To: design
Subject: kick-off, small tracked hobby robot

Our robotics club needs a demonstration robot for its beginners' evenings: a small tracked machine that wanders over an indoor floor, turns away from what it meets, and can be reprogrammed by members. We need one this year and plan no series. It must be cheap.

**Use**
- Dry indoor floors, 10 to 30 °C, some dust.
- Start from a button, with sound and light signals.
- Notice a pale wall about 100 mm ahead without touching it.
- Travel at 0.1 m/s or more on a flat floor.
- Turn round inside a 170 mm gap between chair legs.
- Keep at least 8 mm free under the body, for cables and carpet edges.
- Run for one hour on a charge, at an average of 3 W.
- Children will hold the tracks still. That must do no damage.

**Size and mass**
- It lives in a storage box measuring 130 mm across, 105 mm fore and aft and 60 mm high inside. It goes in ready to run.
- No more than 220 g. It carries no payload.

**What it must work with**
- The club's balance chargers for two-cell, 7.4 V lithium packs. Their lead ends in a three-way XH plug at 2.5 mm pitch. Charging must not mean opening the body.
- The club's programming lead, a 2 by 5 plug at 2.54 mm pitch. Pulling it off takes up to 20 N.

**Safety and repair**
- With the robot switched off, nothing on its top may be live.
- Members must be able to replace a drive or the battery with ordinary hand tools.

**Workshop**
We are a small model and electronics workshop with the usual benches, saws, lathe, mill, router and board-making equipment. Outside firms can supply sheet metal, castings, mouldings, printed parts in most materials, and catalogue components.

---

## What the floor asks of the drives

I design for 190 g, or 1.86 N. A track can't push harder than it grips. With a friction coefficient of 1 and half the weight on each track, that is 0.93 N at the 19.5 mm outer radius, or 0.018 N·m. With the whole weight on one track it is 0.036 N·m.

The worst load on the running gear comes from a child's hand. A small geared servo stalls at 0.15 N·m, which at the 18.3 mm pitch radius pulls 8.2 N. The band's own tension adds about 0.9 N. If the held point lies beyond the rear wheel, both runs there are tight, so that wheel sees up to 2 × 9.1 = 18 N. The front wheel sees about 10 N.

## Two tracks with the deck between them

Each track has its own motor, so the robot turns on the spot by running them against each other. I buy silicone tracks 14.6 mm wide, made for 35 mm wheels 48 mm apart. They set the length over the tracks at 87 mm. Their middles lie 100.4 mm apart, about twice the axle distance, which keeps the skidding moment low. The band's 1.2% stretch keeps it tight, so there is no tensioner.

The circuit board is also the lid of the hull. Laid over the tracks it could be wider, but they reach 40.5 mm. With 1 mm of air, a 1.6 mm board and 21.5 mm of sensor board and socket, the robot would stand 64.6 mm high, against 60 mm allowed. I put the deck between the tracks with its top at 32.5 mm, which brings the height to 54 mm. It measures 75.2 by 83 mm and clears each track by 1.4 mm.

## Servos, and a wheel that swallows its horn

Each front wheel is driven by a 9 g servo changed to turn endlessly. It gives 0.05 N·m lastingly, above the 0.036 N·m worst grip case, so the tracks slip before it stalls.

Small in-line gearmotors are the alternative. At about 24 mm long, two of them would leave 29 mm of the 77.2 mm hull between them. The battery and its holders need 28.6 mm, so no room would remain for the terminals at the motors' rear ends. The servos reach only 18.4 mm inside the walls and leave 40.4 mm.

The servo's output runs in a plain bore, so the wheel's overhang matters. I sink the horn into the wheel, which puts the track's middle 3.3 mm beyond the end of that bore. With the horn against the wheel's inner end, the overhang would be 11.3 mm and the robot, on the same hull, 131 mm wide, which is over the limit.

Four pegs on the wheel enter the horn's holes beside the glue. At stall they share 0.15 / 0.008 = 19 N, about 7 MPa in shear. The horn screw stays captive behind a 3.4 mm bore. Undoing it pushes wheel and horn off together.

## Idlers on a shoulder bolt

The rear wheels turn freely at up to 90 rpm. On a 4.85 mm shoulder and a 12.8 mm hub, 18 N is only 0.3 MPa on average, so ball bearings would add cost for nothing. The shoulder is 0.4 mm longer than the hub, so the nut can be tight and the wheel free.

The bolt is weakest at its 2.3 mm thread relief. At its far end 18 N × 10.6 mm gives about 160 MPa, even without help from the clamped shoulder face, and stainless 303 yields at 190 MPa or more. The nut's preload comes on top, so its torque has to be worked out before release.

## A hull soldered from board laminate

The hull is 1.6 mm glass-epoxy laminate, routed like the circuit boards and soldered along its copper seams. Its panels weigh about 10,800 mm² × 1.6 mm × 1.85 g/cm³ = 32 g. A printed nylon hull would need walls about 3.6 mm thick for the same stiffness, and would weigh 39 g.

Routing asks for flat outlines and rounded inside corners. Tabs and notches square the panels up, with small reliefs at their corners. The servo slides up from below into a notch in the side wall, and the notch's end sets its height.

Seven brass blocks, sawn from 6 mm bar and tapped M2, hold the floor and deck. Brass solders well and gives the screws 4.4 mm of thread. One deck block sits at the rear, close to the programming socket, because 20 N × 27 mm / 32 mm = 17 N of the pull lands there.

## Nylon for the toothed and fitted pieces

Wheels, servo clamps and battery stops are sintered in PA12 in one build. For one robot a mould can't pay, and the powder supports the two staggered rows of teeth. The idler's bore is reamed afterwards, since it is a running fit.

## Battery, heat and a held track

A two-cell 0.45 Ah pack, 50 by 24 by 13 mm, lies fore and aft on the floor. A strap holds it down, and a rigid cup at each end keeps the soft pack 15 mm from the nearer idler bolt. Hitting a wall at 0.17 m/s loads a cup with about 1.4 N on average, if pack and cup together give 0.3 mm.

The motor bridge hangs under the deck over five vents in the floor. I estimate 0.8 W × 50 K/W = 40 K of rise when running, and 80 K with one track held. A resettable fuse that holds 0.5 A feeds the bridge. One held track draws up to 0.5 A, so the fuse can't be relied on to clear it. The controller must read the bridge's current and stop the motors.

Battery plug, main fuse and switch sit on surface pads under the deck, so nothing on top is live when the switch is off. The charging socket opens through the rear wall.

## Eyes at the front

An upright sensor board carries two infrared emitters, 39.8 mm apart, with a 36 kHz receiver between them. The emitters sit 49 mm above the floor, clear of the tracks. I expect a range of 50 to 250 mm.

## Bought parts and wires

Tracks, servos with horns, battery, connectors, electronics and standard fasteners are bought. Each motor has one pair of wires and the battery has four, all to keyed plugs under the deck. None crosses a turning joint. The battery's wires have a loop of about 60 mm, so that the floor can be laid aside before unplugging.

## Building on the deck, repairing from below

The deck, upside down, is the jig for the hull. The side walls stand in its notches, then the rear wall and front plate are added and the corners soldered. The deck's three blocks are screwed to the walls before they are soldered to the deck, so they fit the hull as it is. Clamps, servos, horns and wheels follow, then the battery floor, the sensor board and finally the tracks.

For a new battery, four floor screws come out. For a new servo, the track and drive wheel come off too, because the wheel hides the front servo screw. The servo then drops out downwards. The side deck screws can be reached between the wheels with the tracks on.

## Verdict against the brief

- **Storage box:** met. The robot is 115 mm wide, 92 mm long over the lamps and 54 mm high, against 130, 105 and 60 mm.
- **Mass, 220 g:** met on paper. My budget was 170 g; the pieces add up to about 190 g.
- **Turning in 170 mm:** met. The track corners sweep a circle of 144 mm.
- **Free height, 8 mm:** met, with 9.9 mm under the floor screws' heads.
- **Speed, 0.1 m/s:** to be tested. The servo's 540°/s gives 0.17 m/s with next to no load. The bridge's voltage loss and the tracks' drag come off that. If the test falls short, the bridge must be one with less loss.
- **One hour at 3 W:** not shown. A new pack run flat gives 3.33 Wh / 3 W = 1.1 h, but the controller must stop earlier. The charge left by then has to be worked out, and a larger pack fitted if under 3 Wh is usable. Driving without pause with every load on takes 0.5 A and lasts only 0.9 h.
- **Noticing a wall at 100 mm:** to be tested. Objects much lower than the emitters, or in front of one track only, may be missed. The beams' spread has to be worked out, and a bumper added if gaps remain.
- **Held tracks:** not met yet. Protection depends on the controller's program, which members will rewrite. With both tracks held, the fuse is barely at its trip current and opens slowly. Before I release the robot for building, the bridge needs a current cut-out that stops a held motor whatever program is loaded; the model that follows has none yet. Its trip current and delay have to be worked out, and whether each motor needs its own: two running motors take 0.35 A together, one held motor takes 0.4 to 0.5 A, and a starting motor draws as much for a moment.
- **Charging closed, nothing live on top when off:** met, by the XH socket in the rear wall and the surface pads under the deck.
- **Programming lead:** not shown. The socket has only its place in the model yet. The deck has no lead holes for it, so surface pads alone take the 20 N; their hold has to be worked out before release, and lead holes added if it is too weak.
- **Repair with hand tools:** met, with a PH0 screwdriver.
- **Start button, sound and light:** met in the layout, with three buttons, a buzzer and four lamps on the deck. The buttons and buzzer have only their places in the model yet.
- **Dust, 10 to 30 °C:** to be tested. The bridge would reach about 70 °C in a 30 °C room, and neither servos nor wheels are sealed.
- **Cheap:** not costed. Parts and workshop hours have to be added up before release.

The weakest mechanical point is the servo's plain output bore, which carries the track's pull overhung and will wear first.

design.py (build123d, millimetres) builds the pieces and their assembly, and ends with product, the parts list, where each made piece names the folder of its shop programs. Its other words: bodies: what moves as one, the first standing still; joins: how the copies of a body hold; joints: a tree, each at 0 in the pose drawn; stops: copies that meet at the end of a range; couples: gears, screws, belts and cables; rolls: how it runs on the floor; cables: drawn only; order: each copy with the way it comes from, and how far; show: about six seconds of the product at work; along: threaded on before the wire is fixed; in_place: wound, tied or threaded where it sits; yearly: how many are made in a year; spec: the ratings, loads, sizes and flows of such a product; aside: pushed off its place meanwhile; drives: what moves each axis. Part 1 of 2:

FILE: design.py
"""KREX, a small tracked hobby robot. x forward, y to the left, z up."""
import math

from build123d import *


# Running gear. Sizes along an axle count outward from the middle of the track.
AXLE_X = 24
AXLE_Z = 19.5
TRACK_Y = 50.2
TRACK_W = 14.6
TRACK_ARCH = 1.5  # rise of the upper run
TRACK_GRIP = 0.4  # the free band's bore is this much under the sprockets' radius: 1.2% of stretch, 0.9 N
TRACK_TEETH = 22
LUG_H, LUG_FOOT, LUG_TIP, LUG_END = 3.1, 4.5, 1.8, 5.8
CHANNEL_W = 2  # between the two rows of lugs, for the guide disc
RIBS, RIB_H, RIB_FOOT, RIB_TIP = 220, 0.3, 0.7, 0.4
MESH_ANGLE = 22  # of the outer row's lugs, past the bottom of a sprocket

SPROCKET_R = 17.5
SPROCKET_TEETH = 12
TOOTH_W = 3.8
TOOTH_OUT, TOOTH_IN, TOOTH_ROUND = 4.6, -3.6, 2
PRONG_R, PRONG_BORE_R, PRONG_END = 15.3, 12.5, -6.5
DISC_T = 1.2
RIM_R, DISH_R, RIM_FACE, RIM_BACK = 13.6, 11.5, 6.5, -2
WEB_OUT, WEB_IN = 3.5, 1.5
HUB_D, HUB_FACE = 7, 6.2
DISH_BLEND, HUB_BLEND, RIM_ROUND = 1.5, 0.8, 0.5
DRIVER_BORE = 3.4  # for the 3 mm blade of a PH0 driver; the horn screw stays captive behind it, and draws wheel and horn off as it is undone
SLIT_W, SLIT_L, SLIT_ANGLE = 0.9, 6.8, 56
IDLER_HUB_D, IDLER_BORE = 9, 5
IDLER_PLAY, END_PLAY = 0.15, 0.4
LEAD_IN, EDGE_BREAK = 0.3, 0.15

# Pitch line of the band: 12 teeth round a sprocket, 22 round the loop.
PITCH_R = 2 * AXLE_X * SPROCKET_TEETH / (TRACK_TEETH - SPROCKET_TEETH) / math.pi
ARCH_ANGLE = 2 * math.atan(TRACK_ARCH / AXLE_X)
ARCH_R = AXLE_X / math.sin(ARCH_ANGLE)
WRAP_L = PITCH_R * (math.pi - ARCH_ANGLE)
ARCH_L = 2 * ARCH_ANGLE * (ARCH_R + PITCH_R)
LOOP_L = 2 * WRAP_L + ARCH_L + 2 * AXLE_X

# 9 g micro servo; heights count from the face of its ears that bears on the wall
SERVO_L, SERVO_W, SERVO_NOSE = 22.5, 12.2, 5.9
SERVO_BOTTOM, SERVO_TOP, CAP_TOP, SPLINE_TOP = -18.4, 4.1, 8.3, 11.5
EAR_SPAN, EAR_T, EAR_HOLES = 32.4, 2.5, 28
SERVO_MID = SERVO_NOSE - SERVO_L / 2
SERVO_LEAD_Z = -14.4
SPLINE_D, SPLINE_ROOT_D, SPLINE_TEETH = 4.8, 4.4, 20
JOURNAL_D, JOURNAL_END, OUTPUT_GEAR_D, OUTPUT_GEAR_Z, OUTPUT_GEAR_T = 4.9, 2, 9.6, 4.8, 2
HORN_D, HORN_T, HORN_HUB_D, HORN_FOOT, HORN_FACE, HORN_SCREW_SEAT = 21, 1.5, 7, 8.9, 13.1, 12.3
HORN_PLAY = 0.3
HORN_HOLES, HORN_HOLE_D, HORN_HOLE_R, HORN_PEG_D = 8, 1.2, 8, 0.9
CLAMP_L, CLAMP_T, CLAMP_LEG, CLAMP_BAR, CLAMP_PAD, CLAMP_CORNER = 33, 6.5, 4, 2.5, 4.4, 1
CLAMP_GAP = SERVO_W / 2 + 0.3
CLAMP_PEG_D, CLAMP_PEG_Y, CLAMP_PILOT = 2, CLAMP_GAP + CLAMP_PAD / 2, 1.5
CLAMP_RELIEF = 0.4  # the pads stand this far off the wall, so that only the legs seat, on the ears
CLAMP_DRAW = 0.5  # play for the ears: the clamp stands this far back on its pegs while they slide in, and the screws draw it home

# Hull of copper-clad laminate.
LAMINATE = 1.6
DECK_TOP = 32.5
DECK_Z = DECK_TOP - LAMINATE
DECK_FRONT, DECK_REAR, DECK_W, DECK_CORNER = 38, -37.5, 83, 3
HULL_Z = 11.5
FLOOR_TOP = HULL_Z + LAMINATE
HULL_REAR = -37
WALL_Y = TRACK_Y + WEB_IN - HORN_FACE  # inner face of a side wall
WALL_H = DECK_Z - FLOOR_TOP
PANEL_PLAY, TAB_PLAY = 0.3, 0.1  # on each side
ROUTER_R, CORNER_RELIEF_R = 0.8, 0.5
TAB_W, TAB_LEAD_IN, DECK_TAB_X = 5, 0.4, (-13, 13)  # the walls are tabbed into the deck and into each other
SEAM_W = 2.5  # tinned along the inside corners
M2_CLEAR, M2_MEDIUM, M2_WIDE, M3_CLEAR = 2.2, 2.4, 2.7, 3.2
HULL_COLOUR, DECK_COLOUR, SENSOR_COLOUR = "#a27a48", "#a5a29e", "#a8923e"  # of the bare laminates
BLOCK, BLOCK_L, BLOCK_R, BLOCK_Y = 6, 8, 0.5, 14  # brass nuts for floor and deck
FRONT_SCREWS, REAR_SCREWS = ([(x, y) for y in (-BLOCK_Y, BLOCK_Y)] for x in (DECK_FRONT - BLOCK / 2, HULL_REAR + BLOCK_L / 2))
FRONT_SLOT = 2  # the front blocks may lie half of this to either side
DECK_SCREW_X, DECK_SCREW_Z = -3.5, DECK_Z - BLOCK / 2  # a driver passes between the sprockets
DECK_SCREW_Y = 6  # the third, in the rear wall, takes the pull on the programming header
VENTS, VENT_PITCH, VENT_L, VENT_Y = 5, 4.6, 9, -16.5  # in the floor, under the bridge
SERVO_SCREW_X = [AXLE_X + SERVO_MID + k * EAR_HOLES / 2 for k in (-1, 1)]

# Idler bolt and standard fasteners.
WASHER_T, NUT_T = 0.5, 4
SCREW_D, SCREW_L, SERVO_SCREW_L = 2, 6, 9.5
BOLT_HEAD_D, BOLT_HEAD_H, BOLT_KEY, BOLT_KEY_DEPTH = 6, 3.2, 3, 2
BOLT_PILOT_D, BOLT_PILOT_DEPTH = 3.1, 2.4
BOLT_D = IDLER_BORE - IDLER_PLAY
BOLT_SEAT_Y = TRACK_Y + WEB_OUT + END_PLAY / 2
SHOULDER_L = BOLT_SEAT_Y - (WALL_Y + LAMINATE + WASHER_T)
THREAD_D, THREAD_PITCH, THREAD_L, RELIEF_D, RELIEF_W = 3, 0.5, 8, 2.3, 1.1

# Parts on the deck.
PITCH, ROWS = 2.54, 7.62  # DIP and header grid
PIN, PIN_OUT = 0.5, 1  # a lead's section, and its length beyond the board
GRIP = 0.04  # of a sprung contact on its pin
CHIP_HOLE, HEADER_HOLE, LED_HOLE, TO92_HOLE = 0.8, 1, 0.9, 0.75
CONTROLLER_AT, CONTROLLER_PINS = (3, 8), 14
CHIP_L, CHIP_W, CHIP_T, CHIP_LIFT = 34.7, 7, 3.4, 0.6
SOCKET_W, SOCKET_H, LEG_T, LEG_W, LEG_L = 10, 3.8, 0.25, 1.5, 2.8
BRIDGE_AT = (-1.6, -13.2)  # under the deck
ISP_AT = (-30.5, 17)
BUTTON_AT = [(-10.5 + 8 * k, 32) for k in range(3)]
BUZZER_AT = (18, 33)
CAN_AT = (0.3, -0.9)
TRANSISTOR_AT = [(-8, -28), (0, -28)]
LED_D, LED_L, LED_FLANGE_D, LED_FLANGE_T = 5, 8.6, 5.8, 1
LAMP_Y, LAMP_H = 31, 3
HEAD_LAMP_X, HEAD_LAMP_REACH = 32.6, 6.35  # lead holes, and from there to the flange
TAIL_LAMP_X, TAIL_LAMP_REACH = -32, 3.81  # the left one, behind the header

# Sensor board; its parts are placed by (y, height over the board's middle).
SENSOR_X, SENSOR_L, SENSOR_H = 36, 46, 13
SENSOR_PINS, SENSOR_SOCKET_H, HEADER_PIN, HEADER_PIN_L, HEADER_BEND = 5, 8.5, 0.64, 6, 1.5
SENSOR_SOCKET_AT = (SENSOR_X - PITCH / 2, 0)
SENSOR_Z = DECK_TOP + SENSOR_SOCKET_H + SENSOR_H / 2
SENSOR_HEADER_AT = (0, -SENSOR_H / 2 + PITCH + HEADER_BEND)
EMITTER_AT = [(-19.9, 1.3), (19.9, 1.3)]
TIMER_AT = (11.3, 0)
RECEIVER_AT = (0, 1.8)
RECEIVER_PINS = (1.5 * PITCH, 0.5 * PITCH, -1.5 * PITCH)  # GND, VS and OUT of a TSOP17xx that hangs with its leads up, seen from the front
RECEIVER_W, RECEIVER_H, RECEIVER_T, RECEIVER_DROP, RECEIVER_LIFT, LENS_R = 11, 5.5, 2.5, 3, 1.4, 2

# Supply and plugs under the deck
BATTERY_L, BATTERY_W, BATTERY_H, BATTERY_R = 50, 24, 13, 2
BATTERY_AT = (-1, 5.3)  # fore and aft, with neither bridge nor regulator over it, and 15 from the nearer idler bolt
STRAP_W, STRAP_T = 10, 1
STOP_T, STOP_H, STOP_CHEEK, STOP_TENON = 2, 11, 12, 8
STOP_X, STOP_Y = BATTERY_L / 2 + PANEL_PLAY, BATTERY_W / 2 + PANEL_PLAY  # from the middle of the battery to the inner faces
PH_PITCH, PH_DEPTH, PH_H, PH_WALL, PH_FLOOR, PLUG_H = 2, 5, 6.6, 0.5, 1.8, 6.8  # JST PH
XH_PITCH, XH_W, XH_DEPTH, XH_H, XH_WALL, XH_TABS = 2.5, 10.9, 7, 6, 0.5, 12.5  # JST XH, three ways: the balance plug of a 2S charger
MOTOR_PLUG_AT = [(29.5, -12), (29.5, 12)]
BATTERY_PLUG_AT, BATTERY_WAYS = (-18, -30), 4
CHARGE_AT = (-33.2, -7.4)
SWITCH_AT, SWITCH_PITCH = (-26.5, -21.3), 4.7
SWITCH_L, SWITCH_D, SWITCH_H, SWITCH_BACK = 12.7, 6.6, 6.4, -1.5
KNOB_W, KNOB_H, KNOB_L, SWITCH_TRAVEL = 3.8, 3, 5, 2.2
WIRE_D, WIRE_BEND = 1, 4

UP = (Align.CENTER, Align.CENTER, Align.MIN)
DOWN = (Align.CENTER, Align.CENTER, Align.MAX)
SIDES = (-1, 1)  # copy 1 of each pair is on the right (-y), copy 2 on the left


def row(count, pitch=PITCH):
    return [(k - (count - 1) / 2) * pitch for k in range(count)]


def on_loop(s, radius):
    """The place s along the pitch line from under the front axle, on the face at this radius; its y points outward."""
    s %= LOOP_L
    if s <= WRAP_L:
        centre, angle = (AXLE_X, 0), s / PITCH_R - math.pi / 2
    elif s <= WRAP_L + ARCH_L:
        centre, angle = (0, TRACK_ARCH - ARCH_R), math.pi / 2 - ARCH_ANGLE + (s - WRAP_L) / (ARCH_R + PITCH_R)
        radius += ARCH_R
    elif s <= 2 * WRAP_L + ARCH_L:
        centre, angle = (-AXLE_X, 0), math.pi / 2 + ARCH_ANGLE + (s - WRAP_L - ARCH_L) / PITCH_R
    else:
        centre, angle = (AXLE_X + s - LOOP_L, 0), -math.pi / 2
    return Location((centre[0] + radius * math.cos(angle), centre[1] + radius * math.sin(angle), 0), math.degrees(angle) - 90)


def loop_sketch(radius):
    ends = [0, WRAP_L, WRAP_L + ARCH_L, 2 * WRAP_L + ARCH_L]
    with BuildSketch() as loop:
        with BuildLine():
            for a, b in zip(ends, ends[1:]):
                ThreePointArc(*(on_loop(s, radius).position for s in (a, (a + b) / 2, b)))
            Line((-AXLE_X, -radius), (AXLE_X, -radius))
        make_face()
    return loop.sketch


def lug_sketch(stagger):
    """One row of the track's lugs, shifted by this part of a pitch."""
    foot, tip = LUG_FOOT / 2, LUG_TIP / 2
    with BuildSketch() as lug:
        Polygon((-foot, 0.5), (-foot, 0), (-tip, -LUG_H), (tip, -LUG_H), (foot, 0), (foot, 0.5), align=None)
        fillet(lug.vertices().group_by(Axis.Y)[0], 0.8)
    first = math.radians(MESH_ANGLE) * PITCH_R
    with BuildSketch() as lugs:
        with Locations(*[on_loop(first + (k + stagger) * LOOP_L / TRACK_TEETH, SPROCKET_R) for k in range(TRACK_TEETH)]):
            add(lug.sketch)
    return lugs.sketch


def make_track():
    """Ribbed silicone band with two staggered rows of lugs; its own stretch keeps it tight."""
    rib = [(RIB_FOOT / 2, 0), (RIB_TIP / 2, RIB_H), (-RIB_TIP / 2, RIB_H), (-RIB_FOOT / 2, 0)]
    tread = [(on_loop(k * LOOP_L / RIBS, AXLE_Z - RIB_H) * Pos(corner)).position for k in range(RIBS) for corner in rib]
    bore, outer_row, inner_row = loop_sketch(SPROCKET_R - TRACK_GRIP), lug_sketch(0), lug_sketch(0.5)
    with BuildPart() as track:
        with BuildSketch():
            Polygon(*tread, align=None)
            add(bore, mode=Mode.SUBTRACT)
        extrude(amount=TRACK_W / 2, both=True)
        for lugs, start in ((outer_row, CHANNEL_W / 2), (inner_row, -LUG_END)):
            with BuildSketch(Plane.XY.offset(start)):
                add(lugs)
            extrude(amount=LUG_END - CHANNEL_W / 2)
    return track.part


def corners(sketch, *places):
    return [min(sketch.vertices(), key=lambda v: (Vector(v) - Vector(place)).length) for place in places]


def sprocket_body():
    """Dished web, rim, guide disc and two staggered rows of round-shouldered teeth."""
    root, disc = DISH_R + 0.5, DISC_T / 2
    outer = [(root, 0), (SPROCKET_R, 0), (SPROCKET_R, TOOTH_OUT), (root, TOOTH_OUT)]
    inner = [(root, 0), (root, RIM_BACK), (PRONG_BORE_R, PRONG_END), (PRONG_R, PRONG_END), (PRONG_R, TOOTH_IN), (SPROCKET_R, TOOTH_IN), (SPROCKET_R, 0)]
    with BuildPart() as body:
        for profile, shoulder, stagger in ((outer, TOOTH_OUT, 0.5), (inner, TOOTH_IN, 0)):
            with BuildSketch(Plane.XZ) as tooth:
                Polygon(*profile, align=None)
                fillet(corners(tooth, (SPROCKET_R, shoulder)), TOOTH_ROUND)
            ring = revolve(axis=Axis.Z, mode=Mode.PRIVATE)
            with BuildSketch(Plane.XY.offset(PRONG_END), mode=Mode.PRIVATE) as teeth:
                with PolarLocations(RIM_R + 1, SPROCKET_TEETH, MESH_ANGLE - 90 + stagger * 360 / SPROCKET_TEETH):
                    Rectangle(2 * (SPROCKET_R - RIM_R), TOOTH_W)
            add(ring & extrude(teeth.sketch, RIM_FACE - PRONG_END, mode=Mode.PRIVATE))
        with BuildSketch(Plane.XZ) as section:
            Polygon((0, WEB_IN), (DISH_R, WEB_IN), (DISH_R, RIM_BACK), (RIM_R, RIM_BACK), (RIM_R, -disc), (SPROCKET_R, -disc), (SPROCKET_R, disc), (RIM_R, disc),
                    (RIM_R, RIM_FACE), (DISH_R, RIM_FACE), (DISH_R - LEAD_IN, WEB_OUT), (0, WEB_OUT), align=None)
            fillet(corners(section, (RIM_R, RIM_FACE), (DISH_R, RIM_FACE)), RIM_ROUND)
            fillet(corners(section, (DISH_R, WEB_OUT)), DISH_BLEND)
        revolve(axis=Axis.Z)
    return body.part


def make_drive_sprocket():
    body, seat_r, hub_r = sprocket_body(), (HORN_D + HORN_PLAY) / 2, HUB_D / 2
    with BuildPart() as sprocket:
        add(body)
        # Seat that centres the glued horn, and pegs that drive through every second one of its holes
        with BuildSketch(Plane.XZ):
            Polygon((seat_r, WEB_IN), (seat_r, WEB_IN - HORN_T), (DISH_R, WEB_IN - HORN_T - 1), (RIM_R - 1, WEB_IN - HORN_T - 1), (RIM_R - 1, WEB_IN), align=None)
        revolve(axis=Axis.Z)
        with Locations((0, 0, WEB_IN)), PolarLocations(HORN_HOLE_R, HORN_HOLES // 2):
            Cylinder(HORN_PEG_D / 2, HORN_T, align=DOWN)
        with BuildSketch(Plane.XZ) as hub:
            Polygon((0, WEB_IN), (HUB_D, WEB_IN), (HUB_D, WEB_OUT), (hub_r, WEB_OUT), (hub_r - EDGE_BREAK, HUB_FACE), (0, HUB_FACE), align=None)
            fillet(corners(hub, (hub_r, WEB_OUT)), HUB_BLEND)
            fillet(corners(hub, (hub_r, HUB_FACE)), RIM_ROUND)
        revolve(axis=Axis.Z)
        with BuildSketch(Plane.XY.offset(WEB_IN).rotated((0, 0, SLIT_ANGLE))):
            Circle(DRIVER_BORE / 2)
            Rectangle(SLIT_L, SLIT_W, align=(Align.MIN, Align.CENTER))
        extrude(amount=HUB_FACE, mode=Mode.SUBTRACT)
        # Room for the head of the horn screw
        with BuildSketch(Plane.XY.offset(WEB_IN)):
            Circle(2.4)
        extrude(amount=1.2, mode=Mode.SUBTRACT)
    return sprocket.part


IDLER_HUB_END = WEB_OUT + END_PLAY - SHOULDER_L


def make_idler_sprocket():
    body, r = sprocket_body(), IDLER_BORE / 2
    with BuildPart() as sprocket:
        add(body)
        # Long hub toward the hull
        with BuildSketch(Plane.XY.offset(IDLER_HUB_END)):
            Circle(IDLER_HUB_D / 2)
        extrude(amount=WEB_IN - IDLER_HUB_END)
        with BuildSketch(Plane.XZ):
            Polygon((0, IDLER_HUB_END), (r + LEAD_IN, IDLER_HUB_END), (r, IDLER_HUB_END + LEAD_IN), (r, WEB_OUT - EDGE_BREAK), (r + EDGE_BREAK, WEB_OUT), (0, WEB_OUT), align=None)
        revolve(axis=Axis.Z, mode=Mode.SUBTRACT)
    return sprocket.part


def make_idler_bolt():
    """Shoulder bolt, M3, 3 mm key; origin under the head."""
    head, shoulder, thread, tip = BOLT_HEAD_D / 2, BOLT_D / 2, THREAD_D / 2, -SHOULDER_L - THREAD_L
    floor = BOLT_HEAD_H - BOLT_PILOT_DEPTH
    with BuildPart() as bolt:
        with BuildSketch(Plane.XZ):
            Polygon((0, tip), (thread - 0.4, tip), (thread, tip + 0.4), (thread, -SHOULDER_L - RELIEF_W), (RELIEF_D / 2, -SHOULDER_L - RELIEF_W), (RELIEF_D / 2, -SHOULDER_L),
                    (shoulder - EDGE_BREAK, -SHOULDER_L), (shoulder, EDGE_BREAK - SHOULDER_L), (shoulder, 0), (head, 0), (head, BOLT_HEAD_H - LEAD_IN), (head - LEAD_IN, BOLT_HEAD_H),
                    (BOLT_PILOT_D / 2, BOLT_HEAD_H), (BOLT_PILOT_D / 2, floor), (0, floor - BOLT_PILOT_D / 2 / math.tan(math.radians(70))), align=None)
        revolve(axis=Axis.Z)
        with BuildSketch(Plane.XY.offset(BOLT_HEAD_H)):
            RegularPolygon(BOLT_KEY / 2, 6, major_radius=False)
        extrude(amount=-BOLT_KEY_DEPTH, mode=Mode.SUBTRACT)
    return bolt.part


# Lead holes of the parts that are fitted by hand: (x, y, diameter).
CONTROLLER_GRID = [(x, y) for x in row(CONTROLLER_PINS) for y in row(2, ROWS)]
DECK_HOLES = [
    *[(CONTROLLER_AT[0] + x, CONTROLLER_AT[1] + y, CHIP_HOLE) for x, y in CONTROLLER_GRID],
    *[(x + u, y, TO92_HOLE) for x, y in TRANSISTOR_AT for u in row(3, PITCH / 2)],
    *[(x, y + v, LED_HOLE) for x in (HEAD_LAMP_X, TAIL_LAMP_X) for y in (-LAMP_Y, LAMP_Y) for v in row(2)],
    *[(SENSOR_SOCKET_AT[0], v, HEADER_HOLE) for v in row(SENSOR_PINS)],
]
SENSOR_HOLES = [
    *[(u, SENSOR_HEADER_AT[1], HEADER_HOLE) for u in row(SENSOR_PINS)],
    *[(x, y + v, LED_HOLE) for x, y in EMITTER_AT for v in row(2)],
    *[(RECEIVER_AT[0] + u, RECEIVER_AT[1], LED_HOLE) for u in RECEIVER_PINS],
]


def notch_sketch(width):
    """A routed notch that is open toward +y, with its floor on the origin and reliefs for the square corners of what sits in it."""
    with BuildSketch() as notch:
        Rectangle(width + 2 * TAB_PLAY, BLOCK + 1, align=(Align.CENTER, Align.MIN))
        with GridLocations(width + 2 * (TAB_PLAY - CORNER_RELIEF_R), 0, 2, 1):
            Circle(CORNER_RELIEF_R)
    return notch.sketch


def tab_sketches():
    """A tab that points to +y from an edge through the origin, and the reliefs at its root."""
    with BuildSketch() as tab:
        Rectangle(TAB_W, LAMINATE, align=(Align.CENTER, Align.MIN))
        chamfer(tab.vertices().group_by(Axis.Y)[-1], TAB_LEAD_IN)
    with BuildSketch() as reliefs:
        with GridLocations(TAB_W + 2 * CORNER_RELIEF_R, 0, 2, 1):
            Circle(CORNER_RELIEF_R)
    return tab.sketch, reliefs.sketch


def make_main_board():
    notch, front = notch_sketch(TAB_W), DECK_FRONT - PANEL_PLAY
    with BuildPart() as board:
        with BuildSketch():
            with Locations(((front + DECK_REAR) / 2, 0)):
                RectangleRounded(front - DECK_REAR, DECK_W, DECK_CORNER)
            # The notches square the side walls while the hull is soldered, and locate the deck on it afterwards
            with Locations(*[Location((x, side * (WALL_Y - TAB_PLAY), 0), 90 - 90 * side) for x in DECK_TAB_X for side in SIDES]):
                add(notch, mode=Mode.SUBTRACT)
            for x, y, d in DECK_HOLES:
                with Locations((x, y)):
                    Circle(d / 2, mode=Mode.SUBTRACT)
        extrude(amount=LAMINATE)
    return board.part


def make_sensor_board():
    with BuildPart() as board:
        with BuildSketch():
            RectangleRounded(SENSOR_L, SENSOR_H, 1)
            for x, y, d in SENSOR_HOLES:
                with Locations((x, y)):
                    Circle(d / 2, mode=Mode.SUBTRACT)
        extrude(amount=LAMINATE)
    return board.part


def make_front_plate():
    with BuildPart() as plate:
        with BuildSketch():
            with Locations((0, (DECK_TOP - HULL_Z) / 2)):
                RectangleRounded(DECK_W, DECK_TOP - HULL_Z, 0.5)
        extrude(amount=LAMINATE)
    return plate.part


AXLE_H, DECK_SCREW_H = AXLE_Z - FLOOR_TOP, DECK_SCREW_Z - FLOOR_TOP  # above the foot of a wall
WALL_HOLES = [(-AXLE_X, AXLE_H, M3_CLEAR), (DECK_SCREW_X, DECK_SCREW_H, M2_WIDE), *[(x, AXLE_H, M2_MEDIUM) for x in SERVO_SCREW_X]]
WALL_PEG_HOLES = [(x, AXLE_H + CLAMP_PEG_Y, CLAMP_PEG_D + 2 * TAB_PLAY) for x in SERVO_SCREW_X]


def make_side_wall():
    """The servo slides into the large notch from below, and stops at its end, in line with its screws"""
    notch, (tab, reliefs) = notch_sketch(TAB_W), tab_sketches()
    seat_x, seat_l = AXLE_X + SERVO_MID, SERVO_L + 2 * TAB_PLAY
    with BuildPart() as wall:
        with BuildSketch() as outline:
            with Locations((HULL_REAR, 0)):
                Rectangle(DECK_FRONT - HULL_REAR, WALL_H, align=Align.MIN)
            with Locations((seat_x, 0)):
                RectangleRounded(seat_l, 2 * AXLE_H + SERVO_W, ROUTER_R, mode=Mode.SUBTRACT)
            chamfer(corners(outline, *[(seat_x + x, 0) for x in row(2, seat_l)]), ROUTER_R)
            with Locations(*[(x, WALL_H) for x in DECK_TAB_X]):
                add(tab)
                add(reliefs, mode=Mode.SUBTRACT)
            with Locations(Location((HULL_REAR + LAMINATE, WALL_H / 2, 0), 90)):
                add(notch, mode=Mode.SUBTRACT)
            for x, y, d in WALL_HOLES + WALL_PEG_HOLES:
                with Locations((x, y)):
                    Circle(d / 2, mode=Mode.SUBTRACT)
        extrude(amount=LAMINATE)
    return wall.part


def make_rear_wall():
    """With notches above for the switch knob and the charge socket, and below for two screw blocks"""
    notch, (tab, reliefs) = notch_sketch(BLOCK), tab_sketches()
    with BuildPart() as wall:
        with BuildSketch():
            Rectangle(2 * WALL_Y, WALL_H, align=(Align.CENTER, Align.MIN))
            with Locations(*[Location((side * WALL_Y, WALL_H / 2, 0), -90 * side) for side in SIDES]):
                add(tab)
                add(reliefs, mode=Mode.SUBTRACT)
            with Locations((SWITCH_AT[1], WALL_H)):
                RectangleRounded(KNOB_W + SWITCH_TRAVEL + 1.5, SWITCH_H + KNOB_H + 2, ROUTER_R, mode=Mode.SUBTRACT)
            with Locations((CHARGE_AT[1], WALL_H)):
                RectangleRounded(XH_TABS + 1.5, 2 * (XH_H + PANEL_PLAY), ROUTER_R, mode=Mode.SUBTRACT)
            with Locations(*[Location((y, BLOCK, 0), 180) for _, y in REAR_SCREWS]):
                add(notch, mode=Mode.SUBTRACT)
            with Locations((DECK_SCREW_Y, DECK_SCREW_H)):
                Circle(M2_WIDE / 2, mode=Mode.SUBTRACT)
        extrude(amount=LAMINATE)
    return wall.part


def make_floor():
    """It carries the battery, with slots for its strap and its stops, and comes off only for repairs"""
    with BuildPart() as floor:
        with BuildSketch():
            with Locations(((DECK_FRONT - PANEL_PLAY + HULL_REAR) / 2, 0)):
                RectangleRounded(DECK_FRONT - PANEL_PLAY - HULL_REAR, 2 * (WALL_Y + LAMINATE), 0.5)
            with Locations(BATTERY_AT):
                with GridLocations(0, BATTERY_W + 2 * ROUTER_R, 1, 2):
                    SlotCenterToCenter(STRAP_W + 1, 2 * ROUTER_R, mode=Mode.SUBTRACT)
                with GridLocations(2 * STOP_X - STOP_CHEEK, 2 * STOP_Y + STOP_T, 2, 2):
                    SlotOverall(STOP_TENON + PANEL_PLAY, STOP_T + PANEL_PLAY, mode=Mode.SUBTRACT)
            with Locations((BRIDGE_AT[0], VENT_Y)), GridLocations(VENT_PITCH, 0, VENTS, 1):
                SlotOverall(VENT_L, 2 * ROUTER_R, rotation=90, mode=Mode.SUBTRACT)
            with Locations(*FRONT_SCREWS):
                SlotCenterToCenter(FRONT_SLOT, M2_WIDE, rotation=90, mode=Mode.SUBTRACT)
            with Locations(*REAR_SCREWS):
                Circle(M2_WIDE / 2, mode=Mode.SUBTRACT)
        extrude(amount=LAMINATE)
    return floor.part


def make_screw_block():
    """Square brass bar, tapped M2; its round edges lead the deck in between the walls"""
    with BuildPart() as block:
        with BuildSketch(Plane.XZ):
            RectangleRounded(BLOCK, BLOCK, BLOCK_R)
        extrude(amount=BLOCK_L / 2, both=True)
        Hole(SCREW_D / 2)
    return block.part


def make_servo_clamp():
    """A yoke that slides on two pegs in the side wall; the servo's ears go in between its legs and the wall, and the servo screws hold it. Origin on the wall, midway between the screws"""
    with BuildPart() as clamp:
        with BuildSketch(Plane.XY.offset(-EAR_T)) as yoke:
            with Locations((0, -CLAMP_LEG)):
                Rectangle(CLAMP_L, CLAMP_LEG + CLAMP_GAP + CLAMP_BAR, align=(Align.CENTER, Align.MIN))
            Rectangle(SERVO_L + 2 * PANEL_PLAY, 2 * CLAMP_GAP, mode=Mode.SUBTRACT)
            chamfer(yoke.vertices().group_by(Axis.Y)[0], CLAMP_CORNER)
        extrude(amount=-CLAMP_T)
        with BuildSketch(Plane.YZ):
            Polygon((-CLAMP_LEG, -EAR_T), (-CLAMP_LEG, -EAR_T - CLAMP_CORNER), (CLAMP_CORNER - CLAMP_LEG, -EAR_T), align=None)
        extrude(amount=CLAMP_L / 2, both=True, mode=Mode.SUBTRACT)
        with Locations((0, CLAMP_PEG_Y, -CLAMP_RELIEF)), GridLocations(EAR_HOLES, 0, 2, 1):
            Box(CLAMP_L - EAR_HOLES, CLAMP_PAD, EAR_T + 1 - CLAMP_RELIEF, align=DOWN)
            Cylinder(CLAMP_PEG_D / 2, LAMINATE + CLAMP_RELIEF, align=UP)
        chamfer(clamp.edges().group_by(Axis.Z)[-1], LEAD_IN)
        with Locations((0, 0, -EAR_T)), GridLocations(EAR_HOLES, 0, 2, 1):
            CounterSinkHole(CLAMP_PILOT / 2, CLAMP_PILOT / 2 + LEAD_IN, counter_sink_angle=90)
    return clamp.part


def make_battery_stop():
    """A rigid cup round one end of the battery, with two tenons in the floor; origin at the foot of its inner face"""
    with BuildPart() as stop:
        with BuildSketch() as plan:
            with Locations((STOP_T, 0)):
                Rectangle(STOP_CHEEK + STOP_T, 2 * (STOP_Y + STOP_T), align=(Align.MAX, Align.CENTER))
            fillet(plan.vertices().group_by(Axis.X)[-1], STOP_T)
            Rectangle(STOP_CHEEK, 2 * STOP_Y, align=(Align.MAX, Align.CENTER), mode=Mode.SUBTRACT)
            fillet(plan.vertices().group_by(Axis.X)[0], ROUTER_R)
        extrude(amount=STOP_H)
        chamfer(stop.edges().group_by(Axis.Z)[-1], TAB_LEAD_IN)
        with BuildSketch():
            with Locations((-STOP_CHEEK / 2, 0)), GridLocations(0, 2 * STOP_Y + STOP_T, 1, 2):
                SlotOverall(STOP_TENON, STOP_T)
        extrude(amount=-LAMINATE)
        chamfer(stop.edges().group_by(Axis.Z)[0], LEAD_IN)
    return stop.part


def make_servo_case():
    with BuildPart() as case:
        with BuildSketch(Plane.XY.offset(SERVO_BOTTOM)):
            with Locations((SERVO_MID, 0)):
                RectangleRounded(SERVO_L, SERVO_W, 0.8)
        extrude(amount=SERVO_TOP - SERVO_BOTTOM)
        with BuildSketch():
            with Locations((SERVO_MID, 0)):
                RectangleRounded(EAR_SPAN, SERVO_W, 0.8)
                with GridLocations(EAR_HOLES, 0, 2, 1):
                    Circle(M2_CLEAR / 2, mode=Mode.SUBTRACT)
        extrude(amount=-EAR_T)
        with BuildSketch(Plane.XY.offset(SERVO_TOP)):
            Circle(SERVO_NOSE - 0.1)
            with Locations((-SERVO_NOSE, 0)):
                Circle(2.8)
        extrude(amount=CAP_TOP - SERVO_TOP)
        with Locations((0, 0, JOURNAL_END - 0.1)):
            Cylinder(JOURNAL_D / 2 + 0.04, CAP_TOP, align=UP, mode=Mode.SUBTRACT)
        with Locations((0, 0, OUTPUT_GEAR_Z - 0.1)):
            Cylinder(OUTPUT_GEAR_D / 2 + 0.2, OUTPUT_GEAR_T + 0.2, align=UP, mode=Mode.SUBTRACT)
    return case.part


def spline_sketch():
    with BuildSketch() as spline:
        Polygon(*[Vector((SPLINE_ROOT_D if k % 2 else SPLINE_D) / 2, 0).rotate(Axis.Z, k * 180 / SPLINE_TEETH) for k in range(2 * SPLINE_TEETH)], align=None)
    return spline.sketch


OUTPUT_THREAD_END = HORN_SCREW_SEAT - SCREW_L - 1


def make_servo_output():
    spline = spline_sketch()
    with BuildPart() as output:
        with Locations((0, 0, JOURNAL_END)):
            Cylinder(JOURNAL_D / 2, CAP_TOP - JOURNAL_END, align=UP)
        with Locations((0, 0, OUTPUT_GEAR_Z)):
            Cylinder(OUTPUT_GEAR_D / 2, OUTPUT_GEAR_T, align=UP)
        with BuildSketch(Plane.XY.offset(CAP_TOP)):
            add(spline)
        extrude(amount=SPLINE_TOP - CAP_TOP)
        with Locations((0, 0, OUTPUT_THREAD_END)):
            Cylinder(SCREW_D / 2, SPLINE_TOP, align=UP, mode=Mode.SUBTRACT)
    return output.part


def make_horn():
    spline = spline_sketch()
    with BuildPart() as horn:
        with BuildSketch(Plane.XY.offset(HORN_FACE)):
            Circle(HORN_D / 2)
            with PolarLocations(HORN_HOLE_R, HORN_HOLES):
                Circle(HORN_HOLE_D / 2, mode=Mode.SUBTRACT)
        extrude(amount=-HORN_T)
        with Locations((0, 0, HORN_FOOT)):
            Cylinder(HORN_HUB_D / 2, HORN_FACE - HORN_FOOT, align=UP)
        with BuildSketch(Plane.XY.offset(HORN_FOOT)):
            add(spline)
        extrude(amount=SPLINE_TOP - HORN_FOOT, mode=Mode.SUBTRACT)
        with Locations((0, 0, HORN_FACE)):
            CounterBoreHole(M2_CLEAR / 2, 2.3, HORN_FACE - HORN_SCREW_SEAT)
    return horn.part


def pan_head_screw(head_d, length, point=0):
    with BuildPart() as screw:
        Cylinder(head_d / 2, 1.6, align=UP)
        fillet(screw.edges().sort_by(Axis.Z)[-1], 0.8)
        Cylinder(SCREW_D / 2, length - point, align=DOWN)
        if point:
            with Locations((0, 0, -length)):
                Cone(0.2, SCREW_D / 2, point, align=UP)
        with Locations((0, 0, 1.6)):
            Box(2, 0.5, 0.9, align=DOWN, mode=Mode.SUBTRACT)
            Box(0.5, 2, 0.9, align=DOWN, mode=Mode.SUBTRACT)
    return screw.part


def make_screw():
    return pan_head_screw(4, SCREW_L)


def make_servo_screw():
    return pan_head_screw(3.8, SERVO_SCREW_L, point=1.6)


def make_idler_nut():
    with BuildPart() as nut:
        with BuildSketch():
            RegularPolygon(2.75, 6, major_radius=False)
        extrude(amount=2.4)
        Cylinder(2.6, NUT_T, align=UP)
        Hole(THREAD_D / 2)
    return nut.part


def make_washer():
    with BuildPart() as washer:
        Cylinder(3.5, WASHER_T, align=UP)
        Hole(M3_CLEAR / 2)
    return washer.part


def make_controller_socket():
    with BuildPart() as socket:
        with BuildSketch():
            Rectangle(CONTROLLER_PINS * PITCH, SOCKET_W)
            with GridLocations(16, 0, 2, 1):
                Rectangle(13, 4, mode=Mode.SUBTRACT)
        extrude(amount=SOCKET_H)
        with Locations(*CONTROLLER_GRID):
            Box(PIN, LEG_T, LAMINATE + PIN_OUT, align=DOWN)
            with Locations((0, 0, SOCKET_H)):
                Box(PIN, LEG_T - GRIP, LEG_L + 0.2, align=DOWN, mode=Mode.SUBTRACT)
    return socket.part


def make_controller_leads():
    """The lead frame; origin on top of the socket."""
    level = CHIP_LIFT + CHIP_T / 2
    with BuildPart() as frame:
        with Locations((0, 0, level)):
            Box(CHIP_L - 2, 2, LEG_T, align=UP)
            with Locations(*[(x, 0) for x in row(CONTROLLER_PINS)]):
                Box(LEG_W, ROWS + LEG_T, LEG_T, align=UP)
        with Locations(*CONTROLLER_GRID):
            Box(LEG_W, LEG_T, level, align=UP)
            Box(PIN, LEG_T, LEG_L, align=DOWN)
    return frame.part


def make_controller():
    leads = make_controller_leads()
    with BuildPart() as chip:
        with BuildSketch(Plane.XY.offset(CHIP_LIFT + CHIP_T / 2)):
            Rectangle(CHIP_L + 0.3, CHIP_W)
        extrude(amount=CHIP_T / 2, both=True, taper=7)
        with Locations((-CHIP_L / 2, 0, CHIP_LIFT + CHIP_T)):
            Cylinder(1.1, 0.6, align=DOWN, mode=Mode.SUBTRACT)
        add(leads, mode=Mode.SUBTRACT)
    return chip.part


def make_transistor():
    with BuildPart() as transistor:
        with BuildSketch(Plane.XY.offset(0.3)):
            Circle(2.3)
            split(bisect_by=Plane.XZ.offset(1.4), keep=Keep.BOTTOM)
        extrude(amount=4.4)
        fillet(transistor.edges().group_by(Axis.Z)[-1], 0.5)
        with Locations(*[(x, 0, 0.3) for x in row(3, PITCH / 2)]):
            Cylinder(PIN / 2, 0.3 + LAMINATE + PIN_OUT, align=DOWN)
    return transistor.part


def led_section(flange):
    """Half section of a 5 mm LED, about its y axis."""
    r = LED_D / 2
    with BuildSketch() as section:
        with BuildLine():
            side = Polyline((0, LED_L), (0, 0), (r, 0), (r, LED_L - r))
            RadiusArc(side @ 1, side @ 0, -r)
        make_face()
        if flange:
            Rectangle(LED_FLANGE_D / 2, LED_FLANGE_T, align=Align.MIN)
    return section.sketch


def lamp(reach):
    """An LED that lies along x on bent leads; origin between its holes."""
    section = led_section(flange=True)
    with BuildPart() as led:
        with BuildSketch(Plane((reach, 0, LAMP_H), x_dir=(0, -1, 0), z_dir=(0, 0, 1))):
            add(section)
        revolve(axis=Axis((0, 0, LAMP_H), (1, 0, 0)))
        for y in row(2):
            with BuildLine() as lead:
                FilletPolyline((0, y, -LAMINATE - PIN_OUT), (0, y, LAMP_H), (reach + 0.5, y, LAMP_H), radius=1.5)
            with BuildSketch(Plane((0, y, -LAMINATE - PIN_OUT))):
                Rectangle(PIN, PIN)
            sweep(path=lead.line)
    return led.part


def make_head_lamp():
    return lamp(HEAD_LAMP_REACH)


def make_tail_lamp():
    return lamp(TAIL_LAMP_REACH)


def make_emitter():
    section = led_section(flange=False)
    with BuildPart() as led:
        with BuildSketch(Plane.XZ):
            add(section)
        revolve(axis=Axis.Z)
        with Locations(*[(0, y) for y in row(2)]):
            Box(PIN, PIN, LAMINATE + PIN_OUT, align=DOWN)
    return led.part


def make_receiver():
    """It hangs on its three leads, with a cylinder lens across its face."""
    level, middle = RECEIVER_LIFT + RECEIVER_T / 2, -RECEIVER_DROP - RECEIVER_H / 2
    with BuildPart() as receiver:
        with BuildSketch(Plane.YZ):
            with Locations((middle, level)):
                RectangleRounded(RECEIVER_H, RECEIVER_T, 0.3)
            with Locations((middle, RECEIVER_LIFT + RECEIVER_T - 0.3)):
                Circle(LENS_R)
        extrude(amount=RECEIVER_W / 2, both=True)
        for x in RECEIVER_PINS:
            with BuildLine() as lead:
                FilletPolyline((x, 0, -LAMINATE - PIN_OUT), (x, 0, level), (x, -RECEIVER_DROP - 0.5, level), radius=1)
            with BuildSketch(Plane((x, 0, -LAMINATE - PIN_OUT))):
                Rectangle(PIN, PIN)
            sweep(path=lead.line)
    return receiver.part


def make_sensor_socket():
    with BuildPart() as socket:
        Box(PITCH, SENSOR_PINS * PITCH, SENSOR_SOCKET_H, align=UP)
        with Locations(*[(0, y) for y in row(SENSOR_PINS)]):
            Box(PIN, PIN, LAMINATE + PIN_OUT, align=DOWN)
            with Locations((0, 0, SENSOR_SOCKET_H)):
                Box(HEADER_PIN - GRIP, HEADER_PIN, HEADER_PIN_L + 0.5, align=DOWN, mode=Mode.SUBTRACT)
    return socket.part


def make_sensor_header():
    """Angled pin header; origin on top of the socket."""
    with BuildPart() as header:
        Box(PITCH, SENSOR_PINS * PITCH, PITCH, align=UP)
        for y in row(SENSOR_PINS):
            with BuildLine() as pin:
                FilletPolyline((0, y, -HEADER_PIN_L), (0, y, PITCH + HEADER_BEND), (PITCH / 2 + LAMINATE + PIN_OUT, y, PITCH + HEADER_BEND), radius=0.8)
            with BuildSketch(Plane((0, y, -HEADER_PIN_L))):
                Rectangle(HEADER_PIN, HEADER_PIN)
            sweep(path=pin.line)
    return header.part


def plug_sketch(ways):
    """Section of a JST PH plug, with its key."""
    with BuildSketch() as section:
        Rectangle((ways + 0.4) * PH_PITCH, PH_DEPTH - 3 * PH_WALL)
        Rectangle(ways * PH_PITCH - 2.4, PH_DEPTH / 2, align=(Align.CENTER, Align.MIN))
    return section.sketch


def ph_socket(ways):
    section = plug_sketch(ways)
    with BuildPart() as socket:
        Box((ways + 2) * PH_PITCH, PH_DEPTH, PH_H, align=UP)
        with BuildSketch(Plane.XY.offset(PH_FLOOR)):
            add(section)
        extrude(amount=PH_H, mode=Mode.SUBTRACT)
        with Locations(*[(x, 0, PH_FLOOR) for x in row(ways, PH_PITCH)]):
            Box(PIN, PIN, PH_H / 2, align=UP)
    return socket.part


def ph_plug(ways):
    section = plug_sketch(ways)
    with BuildPart() as plug:
        with BuildSketch(Plane.XY.offset(PH_FLOOR)):
            add(section)
        extrude(amount=PLUG_H)
        with Locations((0, 0, PH_FLOOR + PLUG_H)):
            Box((ways + 1) * PH_PITCH, PH_DEPTH - PH_WALL, 0.8, align=DOWN)
        with Locations(*[(x, 0, PH_FLOOR) for x in row(ways, PH_PITCH)]):
            Box(PIN - GRIP, PIN, PH_H / 2 + 0.5, align=UP, mode=Mode.SUBTRACT)
    return plug.part


def make_motor_socket():
    return ph_socket(2)


def make_motor_plug():
    return ph_plug(2)


def make_battery_socket():
    return ph_socket(BATTERY_WAYS)


def make_battery_plug():
    return ph_plug(BATTERY_WAYS)


def make_charge_socket():
    """Side-entry socket with its mouth toward -x, held by a solder tab at each side."""
    with BuildPart() as socket:
        Box(XH_DEPTH, XH_W, XH_H, align=UP)
        fillet(socket.edges().filter_by(Axis.X).group_by(Axis.Z)[-1], XH_WALL)
        with Locations((1.8 - XH_DEPTH / 2, 0)):
            Box(3.2, XH_TABS, 0.3, align=UP)
        with Locations((-1.5, 0, 1.3)):
            Box(XH_DEPTH, XH_W - 2 * XH_WALL, XH_H - 1.3 - XH_WALL, align=UP, mode=Mode.SUBTRACT)
            with Locations((0, 0, XH_H / 2)), GridLocations(0, 2 * XH_PITCH, 1, 2):
                Box(XH_DEPTH, 1.2, XH_H, align=UP, mode=Mode.SUBTRACT)
        with GridLocations(0, XH_PITCH, 1, 3):
            with Locations((0.5, 0, XH_H / 2)):
                Box(XH_DEPTH - 1.5, HEADER_PIN, HEADER_PIN)
            with Locations((XH_DEPTH / 2 + 1.4, 0)):
                Box(3, HEADER_PIN, HEADER_PIN, align=UP)
    return socket.part


SWITCH_FACE = SWITCH_BACK - SWITCH_D


def make_main_switch():
    """It lies on its side under the deck, soldered by its frame, with its pins bent up to surface pads, so that none is live on top."""
    with BuildPart() as switch:
        with Locations((SWITCH_FACE + SWITCH_D / 2, 0)):
            Box(SWITCH_D, SWITCH_L, SWITCH_H, align=DOWN)
        with Locations(*[(0, y) for y in row(3, SWITCH_PITCH)]):
            Box(0.6, 1.2, SWITCH_H / 2, align=DOWN)
            with Locations((0.3, 0, -SWITCH_H / 2)):
                Box(0.3 - SWITCH_BACK, 1.2, 0.6, align=(Align.MAX, Align.CENTER, Align.CENTER))
        with Locations((SWITCH_FACE + 2, 0, -SWITCH_H / 2)):
            Box(3, 2 * KNOB_W + SWITCH_TRAVEL, KNOB_H + 1.6, mode=Mode.SUBTRACT)
        with Locations((SWITCH_FACE, 0, -SWITCH_H / 2)):
            Box(2, KNOB_W + SWITCH_TRAVEL, KNOB_H + 0.2, mode=Mode.SUBTRACT)
    return switch.part


def make_switch_knob():
    with BuildPart() as knob:
        with Locations((SWITCH_FACE + 2, 0, -SWITCH_H / 2)):
            Box(2.9, 2 * KNOB_W, KNOB_H + 1.5)
            Box(KNOB_L + 2, KNOB_W, KNOB_H, align=(Align.MAX, Align.CENTER, Align.CENTER))
    return knob.part


def make_battery():
    with BuildPart() as battery:
        Box(BATTERY_L, BATTERY_W, BATTERY_H, align=UP)
        fillet(battery.edges().filter_by(Axis.X), BATTERY_R)
    return battery.part


def make_battery_strap():
    """It runs round the battery and under the floor."""
    with BuildPart() as strap:
        for grow, mode in ((STRAP_T, Mode.ADD), (0, Mode.SUBTRACT)):
            with BuildSketch(Plane.YZ) as loop:
                with Locations((0, (BATTERY_H - LAMINATE) / 2)):
                    Rectangle(BATTERY_W + 2 * grow, BATTERY_H + LAMINATE + 2 * grow)
                fillet(loop.vertices().group_by(Axis.Y)[-1], BATTERY_R + grow)
                if grow:
                    fillet(loop.vertices().group_by(Axis.Y)[0], grow)
            extrude(amount=STRAP_W / 2, both=True, mode=mode)
    return strap.part


def outward(side, x, y, z=AXLE_Z):
    """z points out of that side, y up."""
    return Location(Plane((x, side * y, z), x_dir=(-side, 0, 0), z_dir=(0, side, 0)))


def inward(side, x, y):
    return outward(side, x, y) * Rot(180, 0, 0)


def at_servo(side):
    return Location(Plane((AXLE_X, side * WALL_Y, AXLE_Z), x_dir=(1, 0, 0), z_dir=(0, side, 0)))


def on_deck(x, y, turn=0):
    return Location((x, y, DECK_TOP), turn)


def under_deck(x, y, turn=0):
    return Location((x, y, DECK_Z), turn) * Rot(180, 0, 0)


def across(x, z):
    """A panel that faces forward, with its back at x."""
    return Location(Plane((x, 0, z), x_dir=(0, 1, 0), z_dir=(1, 0, 0)))

if __name__ == "__main__":
    track, drive_sprocket, idler_sprocket, idler_bolt = make_track(), make_drive_sprocket(), make_idler_sprocket(), make_idler_bolt()
    side_wall, screw_block, servo_clamp = make_side_wall(), make_screw_block(), make_servo_clamp()
    servo_case, servo_output, horn = make_servo_case(), make_servo_output(), make_horn()
    screw, servo_screw, idler_nut = make_screw(), make_servo_screw(), make_idler_nut()
    washer, battery_stop = make_washer(), make_battery_stop()
    transistor, head_lamp, tail_lamp, emitter = make_transistor(), make_head_lamp(), make_tail_lamp(), make_emitter()
    motor_socket, motor_plug = make_motor_socket(), make_motor_plug()
    sensor_face = across(SENSOR_X + LAMINATE, SENSOR_Z)
    floor_blocks = [Location((x, y, FLOOR_TOP + BLOCK / 2), turn) for screws, turn in ((FRONT_SCREWS, 0), (REAR_SCREWS, 90)) for x, y in screws]
    deck_screws = [*[outward(s, DECK_SCREW_X, WALL_Y + LAMINATE, DECK_SCREW_Z) for s in SIDES], across(HULL_REAR, DECK_SCREW_Z) * Pos(DECK_SCREW_Y, 0) * Rot(180, 0, 0)]
    deck_blocks = [place * Pos(0, 0, -LAMINATE - BLOCK / 2) * Rot(0, 0, 90) for place in deck_screws]
    at_battery = Pos(*BATTERY_AT, FLOOR_TOP)
    assembly = Compound(children=[
        Pos(0, 0, DECK_Z) * make_main_board(),  # Main board-1
        across(DECK_FRONT, HULL_Z) * make_front_plate(),  # Front plate-1
        *[outward(-1, 0, y, FLOOR_TOP) * side_wall for y in (WALL_Y, -WALL_Y - LAMINATE)],  # Side wall
        across(HULL_REAR, FLOOR_TOP) * make_rear_wall(),  # Rear wall-1
        Pos(0, 0, HULL_Z) * make_floor(),  # Floor plate-1
        *[place * screw_block for place in floor_blocks + deck_blocks],  # Screw block
        *[place * screw for place in deck_screws],  # Deck screw, thread lock
        *[Pos(x, y, HULL_Z) * Rot(180, 0, 0) * screw for x, y in FRONT_SCREWS + REAR_SCREWS],  # Floor screw, thread lock
        *[at_servo(s) * servo_case for s in SIDES],  # Servo case
        *[at_servo(s) * servo_output for s in SIDES],  # Servo output
        *[outward(s, x, WALL_Y + LAMINATE) * servo_screw for s in SIDES for x in SERVO_SCREW_X],  # Servo screw
        *[outward(s, AXLE_X + SERVO_MID, WALL_Y) * servo_clamp for s in SIDES],  # Servo clamp
        *[at_servo(s) * horn for s in SIDES],  # Horn
        *[outward(s, AXLE_X, WALL_Y + HORN_SCREW_SEAT) * screw for s in SIDES],  # Horn screw
        *[outward(s, AXLE_X, TRACK_Y) * drive_sprocket for s in SIDES],  # Drive sprocket
        *[outward(s, -AXLE_X, TRACK_Y) * idler_sprocket for s in SIDES],  # Idler sprocket
        *[outward(s, -AXLE_X, BOLT_SEAT_Y) * idler_bolt for s in SIDES],  # Idler bolt
        *[outward(s, -AXLE_X, y) * washer for s in SIDES for y in (WALL_Y + LAMINATE, WALL_Y - WASHER_T)],  # Washer
        *[inward(s, -AXLE_X, WALL_Y - WASHER_T) * idler_nut for s in SIDES],  # Idler nut
        *[outward(s, 0, TRACK_Y) * track for s in SIDES],  # Track
        on_deck(*CONTROLLER_AT) * make_controller_socket(),  # Controller socket-1
        on_deck(*CONTROLLER_AT) * Pos(0, 0, SOCKET_H) * make_controller(),  # Controller-1
        on_deck(*CONTROLLER_AT) * Pos(0, 0, SOCKET_H) * make_controller_leads(),  # Controller leads-1
        *[on_deck(x, y, 180) * transistor for x, y in TRANSISTOR_AT],  # Transistor
        *[on_deck(HEAD_LAMP_X, s * LAMP_Y) * head_lamp for s in SIDES],  # Head lamp
        *[on_deck(TAIL_LAMP_X, s * LAMP_Y, 180) * tail_lamp for s in SIDES],  # Tail lamp
        on_deck(*SENSOR_SOCKET_AT) * make_sensor_socket(),  # Sensor socket-1
        on_deck(*SENSOR_SOCKET_AT) * Pos(0, 0, SENSOR_SOCKET_H) * make_sensor_header(),  # Sensor header-1
        across(SENSOR_X, SENSOR_Z) * make_sensor_board(),  # Sensor board-1
        *[sensor_face * Pos(u, v) * emitter for u, v in EMITTER_AT],  # Infrared emitter
        sensor_face * Pos(*RECEIVER_AT) * make_receiver(),  # Infrared receiver-1
        *[under_deck(x, y, 90) * motor_socket for x, y in MOTOR_PLUG_AT],  # Motor socket
        *[under_deck(x, y, 90) * motor_plug for x, y in MOTOR_PLUG_AT],  # Motor plug
        under_deck(*BATTERY_PLUG_AT) * make_battery_socket(),  # Battery socket-1
        under_deck(*BATTERY_PLUG_AT) * make_battery_plug(),  # Battery plug-1
        under_deck(*CHARGE_AT) * make_charge_socket(),  # Charge socket-1
        Pos(*SWITCH_AT, DECK_Z) * make_main_switch(),  # Main switch-1
        Pos(*SWITCH_AT, DECK_Z) * Pos(0, SWITCH_TRAVEL / 2) * make_switch_knob(),  # Switch knob-1
        at_battery * make_battery(),  # Battery-1
        at_battery * make_battery_strap(),  # Battery strap-1
        *[at_battery * Rot(0, 0, turn) * Pos(STOP_X, 0) * battery_stop for turn in (0, 180)],  # Battery stop
    ])

NAMED_SIDES = ((1, -1, "right"), (2, 1, "left"))
SERVO = "continuous rotation micro servo 9 g, geared 260:1, 6 V 0.6 A, two motor leads with 100 nF suppression"
CONTROLLER = "microcontroller ATmega8-16PU, DIP-28"
SWITCH = "slide switch SS-12D10, 2 A, pins bent"
PANEL = {"material": "FR4", "finish": f"{HULL_COLOUR} mask"}
PLUG_Z = DECK_Z - PH_FLOOR - PLUG_H


def copies(name, *numbers):
    return [f"{name}-{n}" for n in numbers]


def motor_wire(side, offset, finish):
    """From the nose of the servo, past the front plate, round under its plug and up into it."""
    x, y = MOTOR_PLUG_AT[side > 0]
    nose, lead_y, lane = AXLE_X + SERVO_NOSE, WALL_Y + SERVO_LEAD_Z, offset * 0.6
    far, turn_y = DECK_FRONT - 1.5, abs(y) - 5.5
    high, low = AXLE_Z + 2 - lane, PLUG_Z - 4.5 - lane
    return {"d": WIRE_D, "finish": finish, "through": [
        ["hull", [nose, side * lead_y, high], [1, 0, 0]],
        ["hull", [far, side * (lead_y - far + nose), high], [0, -side, 0]],
        ["hull", [far, side * turn_y, high], [0, -side, 0]],
        ["hull", [x + WIRE_BEND, side * (turn_y - WIRE_BEND), (high + low) / 2], [-1, 0, -0.6]],
        ["hull", [x, side * turn_y, low], [0, side, 0]],
        ["hull", [x, y + side * offset, PLUG_Z], [0, 0, 1]]]}


def battery_wire(offset, finish):
    """In a loop about 60 long, so that the floor can be laid aside before the plug is pulled."""
    x, y = BATTERY_PLUG_AT
    start_x, start_y = BATTERY_AT[0] - STOP_X + STOP_CHEEK + 2, BATTERY_AT[1] - BATTERY_W / 2
    z, bend = FLOOR_TOP + 4 - offset * 0.6, WIRE_BEND + 0.5
    out_y, back_y = start_y - bend, start_y - 3 * bend
    return {"d": WIRE_D, "finish": finish, "through": [
        ["hull", [start_x, start_y, z], [0, -1, 0]],
        ["hull", [start_x + bend, out_y, z], [1, 0, 0]],
        ["hull", [0, out_y, z], [1, 0, 0]],
        ["hull", [bend, out_y - bend, z], [0, -1, 0]],
        ["hull", [0, back_y, z], [-1, 0, 0]],
        ["hull", [x + offset + bend, back_y, z], [-1, 0, 0]],
        ["hull", [x + offset, back_y - bend, z], [0, -1, 0]],
        ["hull", [x + offset, y, PLUG_Z], [0, 0, 1]]]}


product = {
    "name": "KREX small tracked hobby robot",
    "yearly": 1,
    "pieces": {
        "Main board": {"folder": "main_board", "material": "FR4", "finish": f"{DECK_COLOUR} mask"},
        "Sensor board": {"folder": "sensor_board", "material": "FR4", "finish": f"{SENSOR_COLOUR} mask"},
        "Front plate": {"folder": "front_plate", **PANEL},
        "Side wall": {"folder": "side_wall", **PANEL},
        "Rear wall": {"folder": "rear_wall", **PANEL},
        "Floor plate": {"folder": "floor", **PANEL},
        "Screw block": {"folder": "screw_block", "material": "brass C360", "finish": "brass"},
        "Servo clamp": {"folder": "servo_clamp", "material": "PA12", "finish": "white plastic"},
        "Battery stop": {"folder": "battery_stop", "material": "PA12", "finish": "white plastic"},
        "Drive sprocket": {"folder": "drive_sprocket", "material": "PA12", "finish": "white plastic"},
        "Idler sprocket": {"folder": "idler_sprocket", "material": "PA12", "finish": "white plastic"},
        "Idler bolt": {"folder": "idler_bolt", "material": "stainless steel 303", "finish": "stainless steel",
                       "threads": [{"male": True, "d": THREAD_D, "pitch": THREAD_PITCH, "from": [0, 0, -SHOULDER_L - RELIEF_W], "to": [0, 0, -SHOULDER_L - THREAD_L]}]},
        "Track": {"bought": "silicone track, Pololu 22T, 14.6 mm wide, for 35 mm sprockets 48 mm apart", "material": "silicone", "finish": "black rubber"},
        "Servo case": {"bought": SERVO, "material": "ABS", "finish": "#1f3fa0 plastic", "grams": 8.5},
        "Servo output": {"bought": SERVO, "material": "acetal (POM)", "finish": "white plastic", "grams": 0.5,
                         "threads": [{"male": False, "d": 2, "pitch": 0.4, "from": [0, 0, SPLINE_TOP], "to": [0, 0, OUTPUT_THREAD_END]}]},
        "Horn": {"bought": "round servo horn 21 mm, 4.8 mm spline", "material": "PA6", "finish": "white plastic", "grams": 0.6},
        # The thread lock is a dry nylon patch, which can be undone and done up again.
        "Floor screw, thread lock": {"bought": "ISO7045 M2x6"},
        "Deck screw, thread lock": {"bought": "ISO7045 M2x6"},
        "Servo screw": {"bought": "TAPPING 2x9.5"},
        # It comes with the servo and forms its own thread in the output, which locks it
        "Horn screw": {"bought": "ISO7045 M2x6"},
        "Idler nut": {"bought": "ISO10511 M3"},
        "Washer": {"bought": "ISO7089 M3"},
        "Controller socket": {"bought": "IC socket DIP-28, 7.62 mm rows", "finish": "black plastic", "grams": 1.5},
        "Controller": {"bought": CONTROLLER, "finish": "#2a2a32 plastic", "grams": 1.6},
        "Controller leads": {"bought": CONTROLLER, "material": "copper", "finish": "tin", "grams": 0.6},
        "Transistor": {"bought": "transistor BC337, TO-92", "finish": "black plastic", "grams": 0.2},
        "Head lamp": {"bought": "white LED 5 mm 20 mA, leads bent", "finish": "clear", "grams": 0.3},
        "Tail lamp": {"bought": "red LED 5 mm 20 mA, leads bent", "finish": "#e0201a plastic", "grams": 0.3},
        "Sensor socket": {"bought": "pin socket 1 x 5, 2.54 mm", "finish": "black plastic", "grams": 0.5},
        "Sensor header": {"bought": "angled pin header 1 x 5, 2.54 mm", "finish": "black plastic", "grams": 0.4},
        "Infrared emitter": {"bought": "infrared LED 5 mm 940 nm 100 mA", "finish": "#22357e plastic", "grams": 0.3},
        "Infrared receiver": {"bought": "infrared receiver 36 kHz 5 V", "finish": "black plastic", "grams": 0.4},
        "Motor socket": {"bought": "JST B2B-PH-SM4-TB socket, 2 A", "finish": "#efe6cf plastic", "grams": 0.3},
        "Motor plug": {"bought": "JST PHR-2 plug, 2 A", "finish": "white plastic", "grams": 0.2},
        "Battery socket": {"bought": "JST B4B-PH-SM4-TB socket, 2 A", "finish": "#efe6cf plastic", "grams": 0.5},
        "Battery plug": {"bought": "JST PHR-4 plug, 2 A", "finish": "white plastic", "grams": 0.3},
        "Charge socket": {"bought": "JST S3B-XH-SM4-TB socket, 3 A", "finish": "#efe6cf plastic", "grams": 0.6},
        "Main switch": {"bought": SWITCH, "finish": "nickel", "grams": 1.3},
        "Switch knob": {"bought": SWITCH, "finish": "black plastic", "grams": 0.2},
        "Battery": {"bought": "lithium polymer battery 2S 7.4 V 0.45 Ah with protection, cell tap and thermistor", "finish": "#b8bcc4 plastic", "grams": 28},
        "Battery strap": {"bought": "hook-and-loop strap 10 mm", "material": "fabric", "finish": "black fabric", "grams": 0.5},
    },
    "bodies": {
        "hull": ["Main board-1"],
        **{f"{name} drive": [f"Servo output-{n}", f"Horn-{n}", f"Horn screw-{n}", f"Drive sprocket-{n}"] for n, _, name in NAMED_SIDES},
        **{f"{name} idler": [f"Idler sprocket-{n}"] for n, _, name in NAMED_SIDES},
        "knob": ["Switch knob-1"],
    },
